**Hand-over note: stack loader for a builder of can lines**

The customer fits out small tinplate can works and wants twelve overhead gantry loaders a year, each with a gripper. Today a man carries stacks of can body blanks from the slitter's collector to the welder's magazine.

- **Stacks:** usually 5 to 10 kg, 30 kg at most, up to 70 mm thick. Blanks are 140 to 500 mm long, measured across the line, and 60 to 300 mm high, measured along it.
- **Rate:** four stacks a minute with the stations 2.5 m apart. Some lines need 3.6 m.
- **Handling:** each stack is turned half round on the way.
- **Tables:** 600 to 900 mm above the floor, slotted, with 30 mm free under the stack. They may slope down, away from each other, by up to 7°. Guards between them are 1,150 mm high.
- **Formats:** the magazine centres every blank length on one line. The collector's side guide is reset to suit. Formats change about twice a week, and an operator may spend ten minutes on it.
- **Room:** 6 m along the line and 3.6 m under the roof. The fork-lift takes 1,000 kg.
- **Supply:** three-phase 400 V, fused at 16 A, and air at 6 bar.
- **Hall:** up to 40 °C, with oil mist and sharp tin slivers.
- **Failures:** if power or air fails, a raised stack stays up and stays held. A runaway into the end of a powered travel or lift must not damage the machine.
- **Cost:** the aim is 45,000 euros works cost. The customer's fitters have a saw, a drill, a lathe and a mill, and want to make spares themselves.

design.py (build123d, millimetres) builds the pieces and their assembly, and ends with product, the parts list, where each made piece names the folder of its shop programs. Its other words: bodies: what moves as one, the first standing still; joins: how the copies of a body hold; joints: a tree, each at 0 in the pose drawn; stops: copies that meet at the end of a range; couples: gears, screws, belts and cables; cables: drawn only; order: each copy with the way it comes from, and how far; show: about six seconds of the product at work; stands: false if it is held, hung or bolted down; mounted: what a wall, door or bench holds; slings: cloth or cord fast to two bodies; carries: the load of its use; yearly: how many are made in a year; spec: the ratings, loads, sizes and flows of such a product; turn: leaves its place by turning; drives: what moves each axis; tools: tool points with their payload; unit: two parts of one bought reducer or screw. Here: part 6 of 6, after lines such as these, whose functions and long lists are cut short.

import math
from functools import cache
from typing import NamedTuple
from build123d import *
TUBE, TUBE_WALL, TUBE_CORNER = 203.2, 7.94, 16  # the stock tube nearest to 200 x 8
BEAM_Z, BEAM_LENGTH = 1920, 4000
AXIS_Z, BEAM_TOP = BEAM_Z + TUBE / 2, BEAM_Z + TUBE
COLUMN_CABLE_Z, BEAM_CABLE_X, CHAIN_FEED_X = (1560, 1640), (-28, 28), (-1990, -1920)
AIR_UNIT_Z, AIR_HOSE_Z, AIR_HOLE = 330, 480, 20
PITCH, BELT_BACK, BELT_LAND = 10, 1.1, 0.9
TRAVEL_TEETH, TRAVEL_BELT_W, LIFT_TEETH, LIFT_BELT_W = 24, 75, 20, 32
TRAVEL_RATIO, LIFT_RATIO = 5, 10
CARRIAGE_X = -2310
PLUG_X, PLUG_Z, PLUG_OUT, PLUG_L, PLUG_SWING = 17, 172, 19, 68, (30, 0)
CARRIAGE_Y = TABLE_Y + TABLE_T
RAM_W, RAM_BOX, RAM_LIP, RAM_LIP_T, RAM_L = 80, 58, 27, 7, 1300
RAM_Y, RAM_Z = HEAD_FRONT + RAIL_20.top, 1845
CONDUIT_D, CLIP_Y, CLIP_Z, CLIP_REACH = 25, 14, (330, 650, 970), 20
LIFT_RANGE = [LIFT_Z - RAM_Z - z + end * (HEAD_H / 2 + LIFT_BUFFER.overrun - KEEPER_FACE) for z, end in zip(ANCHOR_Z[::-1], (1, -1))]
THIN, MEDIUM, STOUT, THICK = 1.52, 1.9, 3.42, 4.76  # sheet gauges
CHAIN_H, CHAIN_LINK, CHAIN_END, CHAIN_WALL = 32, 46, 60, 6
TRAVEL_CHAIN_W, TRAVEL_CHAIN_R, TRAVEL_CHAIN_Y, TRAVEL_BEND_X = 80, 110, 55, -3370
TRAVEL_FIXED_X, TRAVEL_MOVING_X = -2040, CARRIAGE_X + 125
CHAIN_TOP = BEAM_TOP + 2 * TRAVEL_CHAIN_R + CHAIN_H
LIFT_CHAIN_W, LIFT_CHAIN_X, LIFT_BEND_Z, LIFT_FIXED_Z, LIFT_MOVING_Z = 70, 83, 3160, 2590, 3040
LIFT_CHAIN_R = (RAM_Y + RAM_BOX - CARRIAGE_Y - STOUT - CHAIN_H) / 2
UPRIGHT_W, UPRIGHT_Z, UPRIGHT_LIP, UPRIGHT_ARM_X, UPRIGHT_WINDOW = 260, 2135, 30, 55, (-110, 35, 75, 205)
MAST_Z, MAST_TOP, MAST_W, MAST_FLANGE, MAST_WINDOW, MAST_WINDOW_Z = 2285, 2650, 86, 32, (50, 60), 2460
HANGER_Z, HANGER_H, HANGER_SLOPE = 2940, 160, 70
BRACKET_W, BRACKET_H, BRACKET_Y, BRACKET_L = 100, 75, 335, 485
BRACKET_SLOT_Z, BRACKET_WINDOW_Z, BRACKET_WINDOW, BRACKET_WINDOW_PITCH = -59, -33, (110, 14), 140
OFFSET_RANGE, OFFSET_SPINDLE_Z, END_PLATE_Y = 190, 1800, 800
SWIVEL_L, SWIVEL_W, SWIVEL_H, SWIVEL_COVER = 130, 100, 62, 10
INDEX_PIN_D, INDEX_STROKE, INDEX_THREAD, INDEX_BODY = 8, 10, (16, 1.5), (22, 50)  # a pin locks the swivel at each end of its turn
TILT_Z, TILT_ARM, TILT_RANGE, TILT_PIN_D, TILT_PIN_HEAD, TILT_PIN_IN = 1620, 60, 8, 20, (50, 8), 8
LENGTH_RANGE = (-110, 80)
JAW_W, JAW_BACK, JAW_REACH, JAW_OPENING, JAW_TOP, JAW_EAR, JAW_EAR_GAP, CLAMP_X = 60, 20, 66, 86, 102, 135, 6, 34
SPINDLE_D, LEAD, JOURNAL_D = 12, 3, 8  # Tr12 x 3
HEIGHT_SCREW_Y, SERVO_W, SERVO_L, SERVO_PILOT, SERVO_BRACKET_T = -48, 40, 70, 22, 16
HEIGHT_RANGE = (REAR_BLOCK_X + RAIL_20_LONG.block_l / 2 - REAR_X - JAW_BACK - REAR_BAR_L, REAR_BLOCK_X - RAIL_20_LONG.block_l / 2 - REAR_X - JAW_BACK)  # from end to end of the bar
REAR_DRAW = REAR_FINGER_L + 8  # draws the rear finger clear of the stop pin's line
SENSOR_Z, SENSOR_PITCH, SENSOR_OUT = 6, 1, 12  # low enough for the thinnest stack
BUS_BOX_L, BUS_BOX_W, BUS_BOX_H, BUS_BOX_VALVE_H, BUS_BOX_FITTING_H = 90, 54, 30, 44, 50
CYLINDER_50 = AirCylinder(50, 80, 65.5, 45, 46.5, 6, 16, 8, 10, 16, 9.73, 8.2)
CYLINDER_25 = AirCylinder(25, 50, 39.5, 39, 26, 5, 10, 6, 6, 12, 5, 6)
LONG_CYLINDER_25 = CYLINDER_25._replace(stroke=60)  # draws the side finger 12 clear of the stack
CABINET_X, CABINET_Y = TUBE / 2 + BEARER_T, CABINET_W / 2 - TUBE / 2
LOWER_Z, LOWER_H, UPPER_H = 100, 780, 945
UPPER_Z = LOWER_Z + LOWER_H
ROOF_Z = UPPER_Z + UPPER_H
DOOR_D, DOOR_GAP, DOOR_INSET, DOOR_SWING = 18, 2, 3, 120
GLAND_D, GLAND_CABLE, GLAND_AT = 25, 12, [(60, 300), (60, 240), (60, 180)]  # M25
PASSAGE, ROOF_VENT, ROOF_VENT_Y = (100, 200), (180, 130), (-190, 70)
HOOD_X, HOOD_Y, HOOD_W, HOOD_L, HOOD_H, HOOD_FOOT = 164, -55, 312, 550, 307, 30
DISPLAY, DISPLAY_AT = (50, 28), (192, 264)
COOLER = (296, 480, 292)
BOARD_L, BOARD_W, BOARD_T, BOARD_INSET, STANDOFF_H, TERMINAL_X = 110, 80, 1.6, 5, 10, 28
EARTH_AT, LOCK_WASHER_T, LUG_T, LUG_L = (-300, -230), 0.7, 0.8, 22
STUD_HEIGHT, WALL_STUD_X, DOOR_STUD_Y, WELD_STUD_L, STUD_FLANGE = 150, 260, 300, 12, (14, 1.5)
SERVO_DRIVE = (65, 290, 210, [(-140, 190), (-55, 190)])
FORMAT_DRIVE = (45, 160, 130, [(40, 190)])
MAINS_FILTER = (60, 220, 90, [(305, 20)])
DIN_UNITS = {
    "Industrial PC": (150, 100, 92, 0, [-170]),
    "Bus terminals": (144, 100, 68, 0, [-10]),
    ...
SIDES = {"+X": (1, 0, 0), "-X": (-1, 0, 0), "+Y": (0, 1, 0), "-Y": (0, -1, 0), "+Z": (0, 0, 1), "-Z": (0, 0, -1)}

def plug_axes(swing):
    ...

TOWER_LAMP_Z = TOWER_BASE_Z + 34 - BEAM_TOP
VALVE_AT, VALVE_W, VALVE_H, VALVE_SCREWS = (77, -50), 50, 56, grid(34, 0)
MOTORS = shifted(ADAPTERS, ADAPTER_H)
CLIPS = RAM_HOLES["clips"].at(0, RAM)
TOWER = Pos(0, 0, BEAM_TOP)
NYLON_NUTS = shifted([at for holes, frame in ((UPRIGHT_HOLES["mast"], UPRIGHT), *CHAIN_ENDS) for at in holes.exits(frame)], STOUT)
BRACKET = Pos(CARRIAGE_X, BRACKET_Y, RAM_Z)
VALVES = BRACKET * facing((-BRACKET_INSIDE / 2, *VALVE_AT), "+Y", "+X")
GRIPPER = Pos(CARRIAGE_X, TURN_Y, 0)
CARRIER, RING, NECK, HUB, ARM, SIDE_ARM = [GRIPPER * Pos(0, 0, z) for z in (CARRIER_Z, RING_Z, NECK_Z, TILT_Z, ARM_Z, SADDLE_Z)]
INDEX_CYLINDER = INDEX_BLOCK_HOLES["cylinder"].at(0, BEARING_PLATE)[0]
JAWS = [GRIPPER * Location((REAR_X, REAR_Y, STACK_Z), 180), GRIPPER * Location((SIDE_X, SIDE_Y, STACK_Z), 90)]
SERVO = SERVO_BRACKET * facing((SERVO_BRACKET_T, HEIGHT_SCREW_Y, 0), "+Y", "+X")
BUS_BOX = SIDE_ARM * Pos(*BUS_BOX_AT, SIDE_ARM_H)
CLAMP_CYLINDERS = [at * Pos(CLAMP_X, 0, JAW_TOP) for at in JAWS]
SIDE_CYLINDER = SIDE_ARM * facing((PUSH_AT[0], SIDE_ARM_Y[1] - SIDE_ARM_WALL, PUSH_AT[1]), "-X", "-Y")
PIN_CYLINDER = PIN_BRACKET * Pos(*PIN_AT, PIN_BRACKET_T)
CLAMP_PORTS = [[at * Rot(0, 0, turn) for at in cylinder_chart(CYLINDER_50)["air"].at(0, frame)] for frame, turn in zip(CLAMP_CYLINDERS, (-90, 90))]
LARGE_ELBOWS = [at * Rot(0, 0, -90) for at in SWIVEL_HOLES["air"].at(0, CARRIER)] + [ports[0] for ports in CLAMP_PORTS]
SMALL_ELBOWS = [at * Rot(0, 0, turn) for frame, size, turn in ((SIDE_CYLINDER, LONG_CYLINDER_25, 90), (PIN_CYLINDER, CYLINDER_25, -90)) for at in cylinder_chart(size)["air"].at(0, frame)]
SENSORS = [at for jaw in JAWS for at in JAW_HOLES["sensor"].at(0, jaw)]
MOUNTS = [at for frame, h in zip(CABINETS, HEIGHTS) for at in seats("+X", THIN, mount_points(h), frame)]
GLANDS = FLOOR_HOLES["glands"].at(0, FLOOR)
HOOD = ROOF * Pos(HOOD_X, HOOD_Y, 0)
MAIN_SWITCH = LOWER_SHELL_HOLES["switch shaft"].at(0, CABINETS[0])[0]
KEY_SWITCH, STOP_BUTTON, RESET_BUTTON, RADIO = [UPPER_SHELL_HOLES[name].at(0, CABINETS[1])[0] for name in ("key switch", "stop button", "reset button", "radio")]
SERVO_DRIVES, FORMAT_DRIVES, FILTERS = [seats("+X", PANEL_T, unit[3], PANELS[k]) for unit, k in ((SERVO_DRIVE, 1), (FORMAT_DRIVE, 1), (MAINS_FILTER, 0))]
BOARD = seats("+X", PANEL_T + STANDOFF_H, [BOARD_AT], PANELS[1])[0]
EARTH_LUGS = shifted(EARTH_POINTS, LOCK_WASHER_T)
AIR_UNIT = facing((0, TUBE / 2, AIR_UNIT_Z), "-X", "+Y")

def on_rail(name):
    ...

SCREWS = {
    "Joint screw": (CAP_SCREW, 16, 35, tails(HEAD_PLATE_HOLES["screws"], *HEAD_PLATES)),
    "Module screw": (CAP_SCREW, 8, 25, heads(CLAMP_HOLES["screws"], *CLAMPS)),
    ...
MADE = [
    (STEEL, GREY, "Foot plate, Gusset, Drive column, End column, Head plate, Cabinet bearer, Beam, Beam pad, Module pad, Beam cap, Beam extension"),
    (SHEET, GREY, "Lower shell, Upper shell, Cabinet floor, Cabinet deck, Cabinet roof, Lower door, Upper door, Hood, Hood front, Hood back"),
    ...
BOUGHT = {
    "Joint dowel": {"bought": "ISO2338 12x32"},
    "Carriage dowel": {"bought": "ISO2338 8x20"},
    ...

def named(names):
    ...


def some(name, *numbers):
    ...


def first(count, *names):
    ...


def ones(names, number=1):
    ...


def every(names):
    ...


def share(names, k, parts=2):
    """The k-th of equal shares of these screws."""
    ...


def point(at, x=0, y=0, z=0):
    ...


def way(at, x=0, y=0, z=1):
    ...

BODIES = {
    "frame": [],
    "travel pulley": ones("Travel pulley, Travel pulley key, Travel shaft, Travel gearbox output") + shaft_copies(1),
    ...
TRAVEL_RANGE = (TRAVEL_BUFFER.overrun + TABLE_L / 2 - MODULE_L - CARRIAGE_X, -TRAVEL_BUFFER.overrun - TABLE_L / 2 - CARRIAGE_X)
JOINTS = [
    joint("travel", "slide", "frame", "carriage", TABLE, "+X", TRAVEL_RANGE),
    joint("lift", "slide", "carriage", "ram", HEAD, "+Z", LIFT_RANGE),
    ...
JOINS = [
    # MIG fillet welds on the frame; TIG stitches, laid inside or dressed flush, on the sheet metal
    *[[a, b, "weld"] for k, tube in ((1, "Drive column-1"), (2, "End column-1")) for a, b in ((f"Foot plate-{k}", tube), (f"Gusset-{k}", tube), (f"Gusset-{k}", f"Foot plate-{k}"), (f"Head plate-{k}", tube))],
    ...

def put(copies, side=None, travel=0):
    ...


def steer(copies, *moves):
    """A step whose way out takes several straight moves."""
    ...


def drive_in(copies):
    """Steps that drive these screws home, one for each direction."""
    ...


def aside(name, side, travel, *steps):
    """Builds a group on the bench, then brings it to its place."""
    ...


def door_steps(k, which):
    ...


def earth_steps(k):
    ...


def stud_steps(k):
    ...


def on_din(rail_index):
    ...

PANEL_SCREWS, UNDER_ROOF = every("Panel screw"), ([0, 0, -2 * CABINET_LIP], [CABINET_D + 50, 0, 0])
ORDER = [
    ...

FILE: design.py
    put(ones("Chain shelf, Entry shelf"), "+Z", 30), *drive_in(every("Shelf screw")),
    *aside("chain post", "+Z", 120, put(["Chain upright-1"]), put(["Chain mast-1"], "+Y", 20), *drive_in(every("Mast screw")), put(first(4, "Nylon nut"), "+Y", 15)), *drive_in(every("Upright screw with thread lock")),
    put(["Chain hanger-1"], "+Y", 20), *drive_in(every("Hanger screw with thread lock")), put(["Travel chain-1"], "-Y", 200), put(["Lift chain-1"], "+Z", 700),
    *drive_in(every("Chain foot screw") + some("Chain screw", 3, 4, 5, 6)), steer(first(2, "Chain screw"), [0, 0, -60], [0, -250, 0]), *[put([f"Nylon nut-{k}"], way(NYLON_NUTS[k - 1]), 15) for k in range(5, 11)],
    put(first(len(CLIPS), "Conduit clip"), "+X", 20), *drive_in(every("Clip screw")),
    put(ones("Tower pole, Tower lamps"), "+Z", 30), *drive_in(every("Tower screw")), put(["Air service unit-1", "Hose grommet-1"], "+Y", 30), *drive_in(every("Air unit screw")),
    put(first(len(MOUNTS), "Cabinet stud"), "+X", 20),
    *aside("lower cabinet", "+X", 40, put(["Lower shell-1"]), put(["Cabinet floor-1"], "-Z", 40), put(["Cabinet deck-1"], "+Z", 40), put(some("Hinge pin", 1, 2), "+Y", 20), *stud_steps(1),
           put(first(len(GLANDS), "Cable gland"), "-Z", 20), put(first(len(GLANDS), "Gland nut"), "+Z", 20)),
    put(some("Cabinet nut", 1, 2, 3, 4), "+X", 400),
    *aside("lower wiring", "+X", 400, put(["Lower panel-1"]), *earth_steps(1), put(some("DIN rail", 2, 3), "+X", 20), *drive_in(PANEL_SCREWS[:6]), *on_din(1), *on_din(2),
           put(["Mains filter-1"], "+X", 20), *drive_in(PANEL_SCREWS[6:8])),
    put(some("Panel nut", 1, 2, 3, 4), "+X", 20),
    put(["Main switch-1"], "+Y", 30), put(["Main switch plate-1"], "-Y", 20), *drive_in(every("Switch screw")), put(["Main switch knob-1"], "-Y", 50),
    *door_steps(0, "Lower"),
    *aside("upper cabinet", "+X", 60, put(["Upper shell-1"]), put(["Cabinet deck-2"], "-Z", 40), put(["Cabinet roof-1"], "+Z", 40), put(some("Hinge pin", 3, 4), "+Y", 20), *stud_steps(3)),
    put(first(2, "Cable bush"), "+X", 400), put(some("Cabinet nut", 5, 6, 7, 8), "+X", 400),
    *aside("upper wiring", "+X", 400, put(["Upper panel-1"]), *earth_steps(2), put(ones("DIN rail, Format drive") + first(2, "Servo drive") + first(4, "Board spacer"), "+X", 20), *drive_in(PANEL_SCREWS[8:]), *on_din(0),
           put(["Valve board-1"], "+X", 20), *drive_in(every("Board screw"))),
    put(some("Panel nut", 5, 6, 7, 8), "+X", 20),
    put(["Key switch-1"], "-Y", 30), put(["Key switch contacts-1"], "+Y", 30), put(ones("Stop button, Stop button head"), "+Y", 30), put(["Stop button contacts-1"], "-Y", 30),
    put(ones("Reset button, Panel radio"), "+Y", 30), put(ones("Reset button contacts, Panel radio nut"), "-Y", 30),
    put(["Cooler-1"], "+Z", 30), steer(share("Roof screw", 0), *UNDER_ROOF),
    *aside("hood", "+Z", 330, put(["Hood-1"]), steer(first(4, "Clinch nut"), [0, 0, 15], [HOOD_W, 0, 0]), put(["Hood front-1"], "+X", 20), put(["Hood back-1"], "-X", 20), put(["Cooler display-1"], "+X", 20)),
    steer(share("Roof screw", 1), *UNDER_ROOF),
    *door_steps(1, "Upper"),
]


def cable(d, finish, *legs):
    """Each leg: body, point and heading."""
    return {"d": d, "finish": finish, "through": [[body, [round(v, 2) for v in at], list(SIDES[heading] if isinstance(heading, str) else heading)] for body, at, heading in legs]}


def clamp_of(name, end, along=0, k=0, leaving=True):
    """A terminal at the top (1) or bottom (-1) of a unit on a DIN rail."""
    _, height, depth = DIN_UNITS[name][:3]
    return "frame", point(on_rail(name)[k], along, end * height / 2, depth / 2), "+Z" if (end > 0) == leaving else "-Z"


def into(name, end, along=0, k=0):
    return clamp_of(name, end, along, k, False)


def plug_of(unit, at, k, heading="+X"):
    return "frame", point(at, 0, (k - 1) * unit[1] / 4, unit[2] + 14), heading


def in_cabinet(x, y, z, heading):
    return "frame", (CABINET_X + x, CABINET_Y + y, z), heading


def through_deck(y, x=PASSAGE[0]):
    return in_cabinet(x, y, UPPER_Z, "+Z")


def to_beam(k, y, z):
    """Through a cable bush, up the column and into the beam."""
    level = COLUMN_CABLE_Z[k] + z
    return [("frame", (CABINET_X + 120, y, level), "-X"), ("frame", (TUBE / 2 - TUBE_WALL - 5, y, level), "-X"), ("frame", (BEAM_CABLE_X[k] - z, y, level + 110), "+Z"), ("frame", (BEAM_CABLE_X[k] - z, y, BEAM_Z + 10), "+Z")]


def along_chain(y, feed=0):
    """Along the beam, up through the hole for power (0) or for signals (1), and through the travel chain."""
    low, high, lane = BEAM_TOP + CHAIN_H / 2, CHAIN_TOP - CHAIN_H / 2, TRAVEL_CHAIN_Y + y
    x, inside = CHAIN_FEED_X[feed], TRAVEL_CHAIN_Y + y / (1 + feed)
    return [("frame", (-200, inside, AXIS_Z - 20 * feed), "-X"), ("frame", (x + 160, inside, AXIS_Z + 30 + 25 * feed), "-X"), ("frame", (x, inside, BEAM_TOP - TUBE_WALL / 2), (-1, 0, 1)),
            ("frame", (TRAVEL_FIXED_X - 10, lane, low + 3), "-X"), ("frame", (TRAVEL_FIXED_X - 2 * CHAIN_END, lane, low), "-X"), ("frame", (TRAVEL_BEND_X, lane, low), "-X"),
            ("frame", (TRAVEL_BEND_X - TRAVEL_CHAIN_R, lane, (low + high) / 2), "+Z"), ("carriage", (TRAVEL_BEND_X, lane, high), "+X"),
            ("carriage", (TRAVEL_MOVING_X - 2 * CHAIN_END, lane, high), "+X"), ("carriage", (TRAVEL_MOVING_X + 5, lane, high - 3), "+X")]


def to_motor(k, side, body):
    plug = MOTORS[k] * plug_axes(PLUG_SWING[k])[side > 0]
    return body, point(plug, z=-PLUG_L), way(plug)


def travel_lead(d, side, plug):
    y = side * 8
    return cable(d, ORANGE, plug_of(SERVO_DRIVE, SERVO_DRIVES[0], plug), in_cabinet(285, -220, COLUMN_CABLE_Z[1] - 30 * side, "-Y"), *to_beam(1, y, 0), ("frame", (85, y - 5, BEAM_Z + 65), (1, 0, 0.5)),
                 ("frame", (TUBE / 2 + 13, y + 10, BEAM_TOP - 45), (0, 0.3, 1)), ("frame", (105 + side * 12, 65, BEAM_TOP + 150), (0, 0.25, 1)), to_motor(0, side, "frame"))


def lift_lead(d, side, plug, y):
    return cable(d, ORANGE, plug_of(SERVO_DRIVE, SERVO_DRIVES[1], plug), in_cabinet(290, -190, COLUMN_CABLE_Z[0] - 30 * side, "-Y"), *to_beam(0, y, 0), *along_chain(y),
                 ("carriage", (TRAVEL_MOVING_X, 165 - y, CHAIN_TOP - 40), (-1, 0, -0.3)), ("carriage", (CARRIAGE_X - 62 + 10 * side, CARRIAGE_Y - 2, UPRIGHT_Z + 100), (-0.3, 1, -0.4)), to_motor(1, side, "carriage"))


def over_lift_chain(y, x, feed=0, back=0, rise=0):
    """The outermost lane turns further back and rises over the others, to clear the travel motor when the buffers are pushed home."""
    lane, near = CARRIAGE_X + LIFT_CHAIN_X + x, CARRIAGE_Y + STOUT + CHAIN_H / 2
    far = near + 2 * LIFT_CHAIN_R
    return [*along_chain(y, feed), ("carriage", (TRAVEL_MOVING_X + 60 - y - back, 120, CHAIN_TOP + 5 + rise), (0, 1, 0.7)), ("carriage", (lane, CARRIAGE_Y - 2, MAST_WINDOW_Z), (-0.2, 1, 1)), ("carriage", (lane, near + 3, LIFT_FIXED_Z), "+Z"),
            ("carriage", (lane, near, LIFT_BEND_Z), "+Z"), ("carriage", (lane, near + LIFT_CHAIN_R, LIFT_BEND_Z + LIFT_CHAIN_R), "+Y"), ("ram", (lane, far, LIFT_BEND_Z), "-Z"), ("ram", (lane, far - 3, LIFT_MOVING_Z), "-Z"),
            ("ram", (CONDUIT_X, CONDUIT_Y + x / 3, HANGER_Z - 40), "-Z")]


def on_gripper(x, y, z, heading, body="gripper"):
    return body, point(GRIPPER, x, y, z), heading


def to_box(side, y, z=22):
    return "gripper", point(BUS_BOX, side * BUS_BOX_L / 2, y, z), "-X" if side > 0 else "+X"


def air_tube(body, at, port, *legs):
    size = 1.3 * port
    return cable(6 if port > 5 else 4, HOSE, (body, point(at, 0, size + 4, 5 + size / 2), way(at, 0, 1, 0)), *legs)


def piston_lead(body, at, c, *legs):
    """From the sensors in a cylinder's groove."""
    return cable(3, CORD, (body, point(at, 0, c.width / 2 - 2, c.length - 2 * c.port_at), way(at, 0, 1, 1)), *legs)


def down_conduit(x=0, y=0):
    """From its last clip it hangs in a loop that is long enough for offset, turn and tilt together."""
    legs = [((CONDUIT_X, CONDUIT_Y, RAM_Z + CLIP_Z[0] - 10), "-Z"), ((CONDUIT_X - 4, RAM_Y + RAM_BOX + 40, RAM_Z + 220), (-0.1, 1, -0.6)), ((CARRIAGE_X - 50, RAM_Y + RAM_BOX + 150, RAM_Z + 190), "-X"),
            ((CARRIAGE_X - 165, RAM_Y + RAM_BOX + 40, RAM_Z + 175), (-0.1, -1, -0.3)), ((CARRIAGE_X - 150, RAM_Y - 10, RAM_Z + 50), (0, -0.2, -1)), ((CARRIAGE_X - 150, RAM_Y - 15, RAM_Z - 90), "-Z")]
    return [("ram", (at[0] + x, at[1] + y, at[2]), heading) for at, heading in legs] + [("gripper", point(BUS_BOX, x, y, BUS_BOX_FITTING_H), "-Z")]


def to_swivel_valve(k):
    """Out of the conduit and through a window of the bracket."""
    window = BRACKET_L / 2 - BRACKET_WINDOW_PITCH
    return [("ram", (CONDUIT_X + 8, CONDUIT_Y + 7 * k, RAM_Z + 290), (0.2, 0, -1)), ("ram", (CONDUIT_X + 25 + 7 * k, RAM_Y + 120, RAM_Z + 30), (0, 1, -0.8)), ("ram", point(BRACKET, BRACKET_W / 2 + 25 + 7 * k, window + 60, BRACKET_WINDOW_Z), "-Y"),
            ("ram", point(BRACKET, BRACKET_W / 2, window - 25 - 8 * k, BRACKET_WINDOW_Z), (-1, -0.5, 0)), ("ram", point(VALVES, -8 * k, 12, VALVE_H), "-X")]


def swivel_loop(k):
    """Slack for the offset."""
    return [("carrier", point(CARRIER, 90 + 4 * k, 115 + 8 * k, -40), "+X"), ("carrier", point(CARRIER, 125 + 7 * k, 20, -45), "-Y"), ("ram", point(VALVES, 6 - 7 * k, -80, 110), "-X"),
            ("ram", point(VALVES, 6 - 7 * k, -VALVE_W / 2, 20), "+Z")]


def index_loop(k):
    """From the index cylinder, with slack for the offset."""
    return [("carrier", point(INDEX_CYLINDER, INDEX_BODY[0] / 2, 0, 12 + 20 * k), "+Y"), ("carrier", point(CARRIER, -95 - 8 * k, 105 + 8 * k, -70), (0.4, 0, 1)), ("carrier", point(CARRIER, -72 - 6 * k, -50, -35), "-Y"),
            ("ram", point(VALVES, 6 - 14 * k, -VALVE_W / 2, 8), "+Z")]


def pilot_tube(body, at):
    """From the opening port's elbow to the check valve."""
    c = CYLINDER_50
    return cable(4, HOSE, *[(body, point(at, 0, -c.width / 2 - 11, z), "+Z") for z in (c.port_at + 7, c.length - c.port_at - 7)])


def rear_loop(k):
    """Slack for the blank's length and height."""
    return [on_gripper(-310, 200, 1605 + 10 * k, (0, -1, 0.5), "rear jaw"), on_gripper(-240 + 5 * k, 20, 1625 + 8 * k, (0, -1, -0.3)), on_gripper(-215, -50 - 7 * k, 1535, (0.1, -0.3, -1))]


def earth_wire(k, y, *legs):
    """From the earth terminals to the k-th lug, whose body is the last leg's."""
    return cable(5, EARTH, clamp_of("Earth terminals", -1, y), *legs, (legs[-1][0], point(EARTH_LUGS[k], LUG_L, 0, 3), way(EARTH_LUGS[k], -1, 0, 0)))


def to_door(door, z):
    """A loop beside the hinge."""
    return [in_cabinet(230, 250, z - 70, (1, 0.6, 0)), (door, in_cabinet(295, 345, z - 25, "+Z")[1], (0.6, 0.2, 1))]


def up_from_earth(k):
    return [in_cabinet(200 + 10 * k, 70, 200, "+Z"), in_cabinet(190 + 10 * k, 85, 700, "+Z"), through_deck(85, 115 + 10 * k)]


def board_plug(x, y, heading):
    return "frame", point(BOARD, x, y, 8), heading


ORANGE, CORD, EARTH, HOSE = "#e0701c rubber", "#7d7f82 rubber", "#9cb030 rubber", "#d5d8da plastic"
CONDUIT_X, CONDUIT_Y = CARRIAGE_X + RAM_W / 2 + CONDUIT_D / 2 + 2, RAM_Y + CLIP_Y + CLIP_REACH
CABLES = [
    # 400 V
    cable(GLAND_CABLE, CORD, ("frame", point(GLANDS[0], z=70), "+Z"), ("frame", point(GLANDS[0], z=-30), "+Z"), into("Mains inlet", -1, -10)),
    cable(10, CORD, clamp_of("Mains inlet", 1, -10), ("frame", point(MAIN_SWITCH, 0, -29, -30), "+Z")),
    cable(10, CORD, ("frame", point(MAIN_SWITCH, 0, 29, -30), "+Z"), into("Circuit breaker", 1)),
    cable(8, CORD, clamp_of("Circuit breaker", -1, 12), into("Contactor", -1)),
    cable(8, CORD, clamp_of("Contactor", 1), into("Contactor", 1, 0, 1)),
    cable(8, CORD, clamp_of("Contactor", -1, 0, 1), in_cabinet(160, 150, 470, "+Y"), plug_of(MAINS_FILTER, FILTERS[0], 0, "-X")),
    *[cable(10, CORD, plug_of(MAINS_FILTER, FILTERS[0], 2 - k), in_cabinet(170, 200 - 30 * k, 740, (-0.2, -1, 1)), through_deck(70 - 20 * k), in_cabinet(285, -55 - 85 * k, 1330, "+Z"), plug_of(SERVO_DRIVE, SERVO_DRIVES[1 - k], 0, "-X")) for k in (0, 1)],
    cable(7, CORD, clamp_of("Circuit breaker", -1, -12), in_cabinet(85, -80, 510, "+Y"), into("Power supply", -1, -20)),
    cable(8, CORD, clamp_of("Circuit breaker", -1), in_cabinet(150, -130, 520, (0.3, 1, 0)), in_cabinet(190, 0, 620, "+Z"), through_deck(25), in_cabinet(200, 110, 1300, "+Z"), in_cabinet(HOOD_X, ROOF_VENT_Y[1], ROOF_Z, "+Z")),
    cable(3, CORD, ("frame", point(HOOD, COOLER[0] / 2 - 20, COOLER[1] / 2, DISPLAY_AT[1]), "+Y"), ("frame", point(HOOD, COOLER[0] / 2 + 3.2, COOLER[1] / 2, DISPLAY_AT[1]), "-Y"),
          ("frame", point(HOOD, COOLER[0] / 2 + 3.2, DISPLAY_AT[0] + DISPLAY[0] / 2, DISPLAY_AT[1]), "-Y")),
    # Earth
    cable(5, EARTH, clamp_of("Mains inlet", 1, 20), in_cabinet(90, -80, 420, "+Y"), into("Earth terminals", 1, -30)),

    earth_wire(0, -30, in_cabinet(90, -120, 220, "-Y")),
    cable(5, EARTH, clamp_of("Earth terminals", 1), in_cabinet(200, -60, 480, "+Z"), in_cabinet(140, -90, 760, "+Z"), through_deck(-80), in_cabinet(40, -200, 1090, (-0.3, -1, 0.5)), ("frame", point(EARTH_LUGS[1], LUG_L, 0, 3), "-Y")),
    earth_wire(2, 30, in_cabinet(120, 300, 235, (0.6, 1, 0))),
    earth_wire(3, 15, in_cabinet(90, 70, 135, (0.3, 1, 0)), in_cabinet(130, 220, 300, (0.5, 1, 0)), *to_door("lower door", LOWER_Z + STUD_HEIGHT)),
    earth_wire(4, 0, *up_from_earth(0), in_cabinet(150, 300, 1020, (0.4, 1, 0))),
    earth_wire(5, -15, *up_from_earth(1), *to_door("upper door", UPPER_Z + STUD_HEIGHT)),
    # 24 V and signals
    cable(7, CORD, clamp_of("Power supply", -1, 20), into("Terminal row", 1, 40)),
    cable(8, CORD, clamp_of("Terminal row", 1, 10), in_cabinet(170, -40, 560, "+Z"), through_deck(-10), into("Bus terminals", -1)),
    cable(5, CORD, clamp_of("Bus terminals", 1, -50), into("Industrial PC", 1, 40)),
    cable(5, CORD, clamp_of("Bus terminals", 1, 50), into("Safety relay", 1, -10)),
    cable(7, CORD, clamp_of("Bus terminals", 1, 25), in_cabinet(60, 150, 1420, (0, 1, 0.3)), board_plug(TERMINAL_X, -BOARD_W / 2, "+Z")),
    cable(5, CORD, clamp_of("Safety relay", 1), board_plug(-TERMINAL_X, -BOARD_W / 2, "+Z")),
    cable(7, CORD, clamp_of("Terminal row", 1, -10), in_cabinet(150, -70, 560, "+Z"), through_deck(5, 125), in_cabinet(175, 50, 1250, "+Z"), in_cabinet(185, 55, 1430, "+Z"), plug_of(FORMAT_DRIVE, FORMAT_DRIVES[0], 1, "-X")),
    cable(5, CORD, clamp_of("Terminal row", 1, -30), in_cabinet(130, -100, 560, "+Z"), through_deck(-65, 125), in_cabinet(250, -85, 1300, "+Z"), ("frame", point(SERVO_DRIVES[1], -22, -125, SERVO_DRIVE[2]), "-X")),
    cable(5, CORD, clamp_of("Safety relay", 1, -18), in_cabinet(185, 80, 1440, "+Z"), ("frame", point(FORMAT_DRIVES[0], 15, -20, FORMAT_DRIVE[2]), "-X")),
    *[cable(5, CORD, clamp_of("Safety relay", 1, 18 - 13 * k), in_cabinet(210 + 10 * k, 120, 1430, (0.6, -0.3, 1)), in_cabinet(280 + 10 * k, 20, 1560 + 20 * k, "-Y"), ("frame", point(SERVO_DRIVES[1 - k], 22, 36, SERVO_DRIVE[2]), "-X")) for k in (0, 1)],
    cable(5, CORD, ("frame", point(RESET_BUTTON, 0, 0, -47), "-Y"), in_cabinet(130, 190, 1090, "-Y"), into("Safety relay", -1, 14)),
    cable(5, CORD, ("frame", point(RADIO, 0, 0, -16), "-Y"), in_cabinet(300, 100, 1690, "-Y"), in_cabinet(305, -205, 1520, "-Z"), into("Industrial PC", 1, -50)),
    cable(GLAND_CABLE, CORD, ("frame", point(GLANDS[2], z=70), "+Z"), ("frame", point(GLANDS[2], z=-30), "+Z"), in_cabinet(215, -150, 400, "+Z"), in_cabinet(200, -50, 720, "+Z"), through_deck(-35, 75), into("Bus terminals", -1, -40)),
    cable(5, CORD, clamp_of("Bus terminals", 1), in_cabinet(190, 30, 1400, "+Z"), plug_of(FORMAT_DRIVE, FORMAT_DRIVES[0], 0, "-X")),
    *[cable(5, CORD, clamp_of("Bus terminals", 1, -38 + 26 * k), in_cabinet(265, -100 + 70 * k, 1380, "+Z"), ("frame", point(SERVO_DRIVES[k], 22, -125, SERVO_DRIVE[2]), "-X")) for k in (0, 1)],
    cable(5, CORD, ("frame", point(SERVO_DRIVES[0], 22, -40, SERVO_DRIVE[2]), "+X"), ("frame", point(SERVO_DRIVES[1], -22, -40, SERVO_DRIVE[2]), "-X")),
    cable(GLAND_CABLE, CORD, ("frame", point(GLANDS[1], z=70), "+Z"), ("frame", point(GLANDS[1], z=-30), "+Z"), in_cabinet(185, -190, 400, "+Z"), in_cabinet(170, -60, 740, "+Z"), through_deck(-30, 130), into("Safety relay", -1, -14)),
    cable(5, CORD, clamp_of("Industrial PC", 1, -20), in_cabinet(280, -180, 1400, "+Z"), ("frame", point(SERVO_DRIVES[0], -20, -100, SERVO_DRIVE[2]), "-X")),
    cable(5, CORD, ("frame", point(STOP_BUTTON, 0, 0, -47), "-Y"), into("Safety relay", 1, 10)),
    cable(5, CORD, ("frame", point(KEY_SWITCH, 0, 0, -47), "+Y"), in_cabinet(140, -80, 1350, "+Y"), into("Bus terminals", 1, -25)),
    cable(5, CORD, clamp_of("Safety relay", -1), in_cabinet(PASSAGE[0], -50, UPPER_Z, "-Z"), into("Contactor", 1, 15, 1)),
    cable(7, CORD, clamp_of("Bus terminals", 1, -62), in_cabinet(150, -240, 1400, (0, -0.5, 1)), *to_beam(1, 0, 15)[:-1], ("frame", (BEAM_CABLE_X[1] - 15, 0, BEAM_Z + 10), "+Z"), ("frame", point(TOWER, z=-30), "+Z"), ("frame", point(TOWER, z=TOWER_LAMP_Z), "+Z")),
    # To the axes
    travel_lead(12, 1, 1), travel_lead(9, -1, 2), lift_lead(12, 1, 1, -3), lift_lead(9, -1, 2, -15),
    cable(7, CORD, plug_of(FORMAT_DRIVE, FORMAT_DRIVES[0], 2), in_cabinet(270, -60, 1730, "-Y"), in_cabinet(220, -270, 1650, (-0.5, -0.5, -1)), *to_beam(0, 9, 0), *over_lift_chain(8, -6), *down_conduit(-3.5, -3)[:-1],
          ("gripper", point(BUS_BOX, 0, -8, BUS_BOX_FITTING_H + 30), (0, -0.3, -1)), on_gripper(-70, -140, 1510, "+X"), on_gripper(85, -40, 1560, (0.4, 1, 0.2)), on_gripper(165, 110, 1560, (0.2, 1, -0.4), "rear jaw"),
          ("rear jaw", point(SERVO, 0, SERVO_W / 2 + 10, SERVO_L - 13), "-Z")),
    cable(6, CORD, clamp_of("Bus terminals", 1, -70), in_cabinet(170, -230, 1380, (0, -0.5, 1)), *to_beam(0, 3, -14), *over_lift_chain(-26, -15, 1, back=40, rise=20), *down_conduit(4, -3.5)),
    cable(5, CORD, board_plug(TERMINAL_X, BOARD_W / 2, "+Z"), in_cabinet(75, -100, 1775, "-Y"), in_cabinet(170, -270, 1690, (0.2, -0.3, -1)), *to_beam(0, 3, 14), *over_lift_chain(27, 15, 1),
          down_conduit(2, 6)[0], *to_swivel_valve(1)),
    cable(5, CORD, board_plug(5 - TERMINAL_X, BOARD_W / 2, "+Z"), in_cabinet(60, -100, 1760, "-Y"), in_cabinet(90, -285, 1680, (0, -0.3, -1)), *to_beam(1, 0, -15)[1:2], ("frame", (20, 0, 1500), "-Z"),
          ("frame", (-4, 40, AIR_HOSE_Z + 70), "-Z"), ("frame", (-4, TUBE / 2, AIR_HOSE_Z), "+Y"), ("frame", point(AIR_UNIT, 5, 21, 40), "-Z")),
    # Air, and the conduit that takes it and the gripper's cable down the ram
    cable(8, HOSE, ("frame", point(AIR_UNIT, 24, 36, 28), "+Z"), ("frame", (3.5, TUBE / 2, AIR_HOSE_Z), "-Y"), ("frame", (-20, 25, AIR_HOSE_Z + 120), "+Z"), ("frame", (BEAM_CABLE_X[0], 19, BEAM_Z + 10), "+Z"), *over_lift_chain(18, 6), *down_conduit(0, 4.5)),
    cable(CONDUIT_D, "black rubber", ("ram", (CONDUIT_X, CONDUIT_Y, HANGER_Z - 40), "-Z"), *down_conduit()),
    cable(6, HOSE, *to_swivel_valve(0)),
    *[air_tube("carrier", at, CYLINDER_50.port, *[("carrier", point(CARRIER, 78, 25, -SWIVEL_H / 2), "+Y")] * (k == 0), *swivel_loop(1 - k)) for k, at in enumerate(LARGE_ELBOWS[:2])],
    cable(4, HOSE, *index_loop(0)),
    *[air_tube("rear jaw", at, CYLINDER_50.port, *rear_loop(k), to_box(-1, 22 - 8 * k)) for k, at in enumerate(CLAMP_PORTS[0])],
    *[air_tube("side jaw", at, CYLINDER_50.port, on_gripper(-215, -40, 1520 + 25 * k, (0, -1, 0)), to_box(-1, 4 - 8 * k)) for k, at in enumerate(CLAMP_PORTS[1])],
    *[pilot_tube(body, at) for body, at in zip(("rear jaw", "side jaw"), CLAMP_CYLINDERS)],
    *[air_tube("gripper", at, CYLINDER_25.port, to_box(-1, -14 - 8 * k)) for k, at in enumerate(SMALL_ELBOWS[:2])],
    *[air_tube("gripper", at, CYLINDER_25.port, on_gripper(-122, -22, 1542 + 40 * k, (0, -1, -0.3 - k)), ("gripper", point(BUS_BOX, 8 - 16 * k, 22, BUS_BOX_H), "-Z")) for k, at in enumerate(SMALL_ELBOWS[2:])],
    # Sensors
    cable(3, CORD, ("carrier", point(CARRIER, SWIVEL_W / 2, 45, -10), (1, 1, 0)), *swivel_loop(2)),
    cable(3, CORD, *index_loop(1)),
    cable(3, CORD, ("rear jaw", point(SENSORS[0], z=2 * SENSOR_OUT), "+X"), on_gripper(-75, 250, 1335, "+Y", "rear jaw"), on_gripper(-100, 270, 1340, "-X", "rear jaw"),
          on_gripper(-165, 265, 1400, "+Z", "rear jaw"), on_gripper(-185, 265, 1560, (-0.5, 0, 1), "rear jaw"), *rear_loop(3), to_box(-1, 0, 12)),
    cable(3, CORD, ("side jaw", point(SENSORS[1], z=2 * SENSOR_OUT), "-Y"), on_gripper(-230, -115, 1342, (1, 0, 0.3), "side jaw"), on_gripper(-202, -102, 1440, "+Z"), to_box(-1, -22, 12)),
    piston_lead("rear jaw", CLAMP_CYLINDERS[0], CYLINDER_50, *rear_loop(2), to_box(-1, 20, 12)),
    piston_lead("side jaw", CLAMP_CYLINDERS[1], CYLINDER_50, on_gripper(-300, -15, 1575, (1, -1, 0)), to_box(-1, 10, 12)),
    piston_lead("gripper", SIDE_CYLINDER * Rot(0, 0, 90), LONG_CYLINDER_25, on_gripper(-215, -160, 1495, (1, 0.6, 0)), to_box(-1, -10, 12)),
    piston_lead("gripper", PIN_CYLINDER, CYLINDER_25, on_gripper(-110, 40, 1622, (0.4, -1, 0)), on_gripper(-70, -50, 1540, "-Z"), to_box(1, 22)),
]

product = {
    "name": "Overhead gantry loader for can body blanks",
    "yearly": 12,
    "pieces": {
        **{name: {"folder": name.lower().replace(" ", "_"), "material": material, "finish": finish} for material, finish, names in MADE for name in named(names)},
        **BOUGHT,
        **{name: {"bought": f"{standard} M{m}x{length}"} for name, (standard, m, length, _) in SCREWS.items()},
    },
    "bodies": BODIES,
    "joins": JOINS,
    "joints": JOINTS,
    "stops": [
        {"joint": "travel", "at": TRAVEL_RANGE[0], "between": ["Carriage plate-1", "Travel buffer-3"]},
        {"joint": "travel", "at": TRAVEL_RANGE[1], "between": ["Carriage plate-1", "Travel buffer-1"]},
        {"joint": "lift", "at": LIFT_RANGE[0], "between": ["Lift buffer-2", "Lift head-1"]},
        {"joint": "lift", "at": LIFT_RANGE[1], "between": ["Lift buffer-1", "Lift head-1"]},
        {"joint": "offset", "at": 0, "between": ["Carrier bolt-1", "Slotted bracket-1"]},
        {"joint": "offset", "at": OFFSET_RANGE, "between": ["Carrier bolt-2", "Slotted bracket-1"]},
        {"joint": "tilt", "at": TILT_RANGE, "between": ["Tilt bolt-1", "Tilt hub-1"]},
        {"joint": "length", "at": LENGTH_RANGE[0], "between": ["Nut holder-1", "Spindle support-1"]},
        {"joint": "length", "at": LENGTH_RANGE[1], "between": ["Length nut-1", "Length spindle-1"]},
        {"joint": "height", "at": HEIGHT_RANGE[0], "between": ["Servo bracket-1", "Rear block-1"]},
        {"joint": "height", "at": HEIGHT_RANGE[1], "between": ["Clamp body-1", "Rear block-1"]},
        {"joint": "lower door", "at": DOOR_SWING, "between": ones("Hinge knuckle, Hinge pin", 1)},
        {"joint": "upper door", "at": DOOR_SWING, "between": ones("Hinge knuckle, Hinge pin", 3)},
    ],
    "couples": [
        {"follows": "travel pulley", "drive": "travel", "ratio": -360 / (TRAVEL_TEETH * PITCH), "between": ["Travel pulley-1", "Belt plate-1"], "belt": "Travel belt-1"},
        {"follows": "return pulley", "drive": "travel", "ratio": -360 / (TRAVEL_TEETH * PITCH), "between": ["Return pulley-1", "Belt plate-2"], "belt": "Travel belt-1"},
        {"follows": "travel rotor", "drive": "travel pulley", "ratio": TRAVEL_RATIO, "between": ones("Travel gearbox input, Travel gearbox output"), "unit": True},
        {"follows": "lift pulley", "drive": "lift", "ratio": 360 / (LIFT_TEETH * PITCH), "between": ["Lift pulley-1", "Belt anchor-1"], "belt": "Lift belt loop-1"},
        {"follows": "lift rotor", "drive": "lift pulley", "ratio": LIFT_RATIO, "between": ones("Lift gearbox input, Lift gearbox output"), "unit": True},
        {"follows": "offset spindle", "drive": "offset", "ratio": -360 / LEAD, "between": ones("Offset spindle, Offset nut"), "unit": True},
        {"follows": "length spindle", "drive": "length", "ratio": -360 / LEAD, "between": ones("Length spindle, Length nut"), "unit": True},
        {"follows": "height screw", "drive": "height", "ratio": 360 / LEAD, "between": ones("Height screw, Height nut"), "unit": True},
    ],
    "slings": [["Travel chain-1", "frame", "carriage"], ["Lift chain-1", "carriage", "ram"]],  # jointed energy chains, which roll between their screwed ends; each is drawn as one piece
    "drives": [
        {"joint": "travel", "by": ones("Travel motor, Travel rotor"), "rated": 600, "peak": 1800, "speed": 2000, "brake": True},
        {"joint": "lift", "by": ones("Lift motor, Lift rotor"), "rated": 1400, "peak": 2200, "speed": 1000, "brake": True},  # the gearbox limits the peak
        {"joint": "turn", "by": ones("Swivel, Swivel shaft"), "rated": 22, "peak": 22, "speed": 120},  # with the heaviest stack it is throttled to 2.6 s; the index pin takes the travel's forces
        {"joint": "index pin", "by": ones("Index cylinder, Index pin"), "rated": 30, "peak": 60, "speed": 100},
        {"joint": "height", "by": ones("Height servo, Height screw"), "rated": 145, "peak": 435, "speed": 100},
        {"joint": "side", "by": ones("Side cylinder, Side rod"), "rated": 247, "peak": 247, "speed": 200},
        {"joint": "rear clamp", "by": ones("Clamp cylinder, Clamp rod", 1), "rated": 1057, "peak": 1178, "speed": 150},
        {"joint": "side clamp", "by": ones("Clamp cylinder, Clamp rod", 2), "rated": 1057, "peak": 1178, "speed": 150},
        {"joint": "stop pin", "by": ones("Pin cylinder, Pin rod"), "rated": 247, "peak": 247, "speed": 200},
    ],
    "tools": [{"on": "Rear finger-1", "at": point(JAWS[0], CLAMP_X), "payload_kg": 30}],
    "carries": [{"on": ones("Rear finger, Side finger"), "newtons": 300}],
    # Supply rails
    #   400 V 3-phase, 16 A, from the works: floor gland, mains inlet, main switch, circuit breaker; then two contactors in series, mains filter and
    #   both servo drives. Power supply and cooler hang on the breaker ahead of the contactors.
    #   Earth: from the earth terminals to a stud on each panel, shell and door; to the frame by the panels' screws; to the motors in their cables.
    #   24 V, 20 A, from the power supply through the fuses of the terminal row, each branch with its own:
    #   12.5 A for the format drive (5 A, 10 A peak); 4 A for the servo drives' logic and both brakes (2.8 A); 4 A for PC, radio, bus terminals, tower
    #   and bus box (2.6 A); 4 A for the safety relay, whose contacts carry only the contactor coils, the valve board and the drives' inputs (0.7 A).
    #   Air, 6 bar, from the service unit by one 8 mm hose through column, beam and both chains, with a tee to the swivel's valves.
    # Loads
    #   Travel motor (3.4 A, 10 A peak) and its encoder: servo drive 1 (6 A, 18 A peak), by two orange cables through the beam's open end.
    #   Lift motor and its encoder: servo drive 2, by two orange cables in the travel chain.
    #   Each motor's brake (0.8 A): its own drive's brake output, by a pair in the motor cable. That switches both poles, watches the current,
    #   clamps with a varistor, and shuts the brake whenever the drive trips or loses its torque.
    #   Height servo (3 A, 9 A peak) and its encoder: format drive, by one cable through both chains and the conduit.
    #   Shut-off valve and pressure switch: valve board output 2 and a bus input, by the cable down the column.
    #   Swivel and index pin valves: valve board outputs 3, 4 and 1, by one cable, which takes their three piston sensors back to bus inputs.
    #   Four gripper valves, eight piston sensors and two stack sensors: the bus box, by the bus cable through both chains and the conduit.
    #   Signal tower, key switch, and the line's ready and free signals through the third gland: bus terminals. The drives' and the cooler's fans are their own.
    #   The machine is worked from a wireless touch panel, whose radio base is wired to the PC; the panel itself is not drawn
    #   Stop button, and the guard's switches by the cable through the second gland: two channels of the safety relay. Its instant contacts order a
    #   quick stop of all three drives (0.4 s from 2 m/s). After 0.6 s its delayed ones switch on safe torque off, which shuts both brakes, and drop
    #   the contactors and the valve board, which lets out the air. Check valves keep clamps and swivel as they are, and the index pin springs in.
    #   It closes again only on the reset button, and only if both contactors have reported open by two cores of their coil cable.
    # The cores that branch from a cable to a neighbouring terminal are not drawn
    "cables": CABLES,
    "order": ORDER,
    "show": [
        {"move": {"lift": -600, "side": -LONG_CYLINDER_25.stroke, "height": REAR_DRAW, "index pin": INDEX_STROKE}, "seconds": 1.2},
        {"move": {"side": 0, "height": 0, "stop pin": CYLINDER_25.stroke}, "seconds": 1.2},
        {"move": {"rear clamp": 70, "side clamp": 70}, "seconds": 0.5},
        {"move": {"lift": 0}, "seconds": 0.9},
        {"move": {"travel": 1500}, "seconds": 2},
        {"move": {"index pin": 0}, "seconds": 0.2},
        {"move": {"turn": 180}, "seconds": 2.6},
        {"move": {"lift": -600, "index pin": INDEX_STROKE}, "seconds": 0.9},
        {"move": {"rear clamp": 0, "side clamp": 0}, "seconds": 0.5},
        {"move": {"height": REAR_DRAW, "side": -LONG_CYLINDER_25.stroke}, "seconds": 1.2},
        {"move": {"lift": 0, "stop pin": 0, "index pin": 0}, "seconds": 0.9},
        {"move": {"travel": 0, "turn": 0, "side": 0, "height": 0}, "seconds": 1.6},
    ],
    "stands": False,
    "mounted": first(2, "Foot plate"),  # by four M20 floor anchors each; it must not stand loose
    "spec": {"grams": 880000, "volts": 400, "watts": 5000},
}
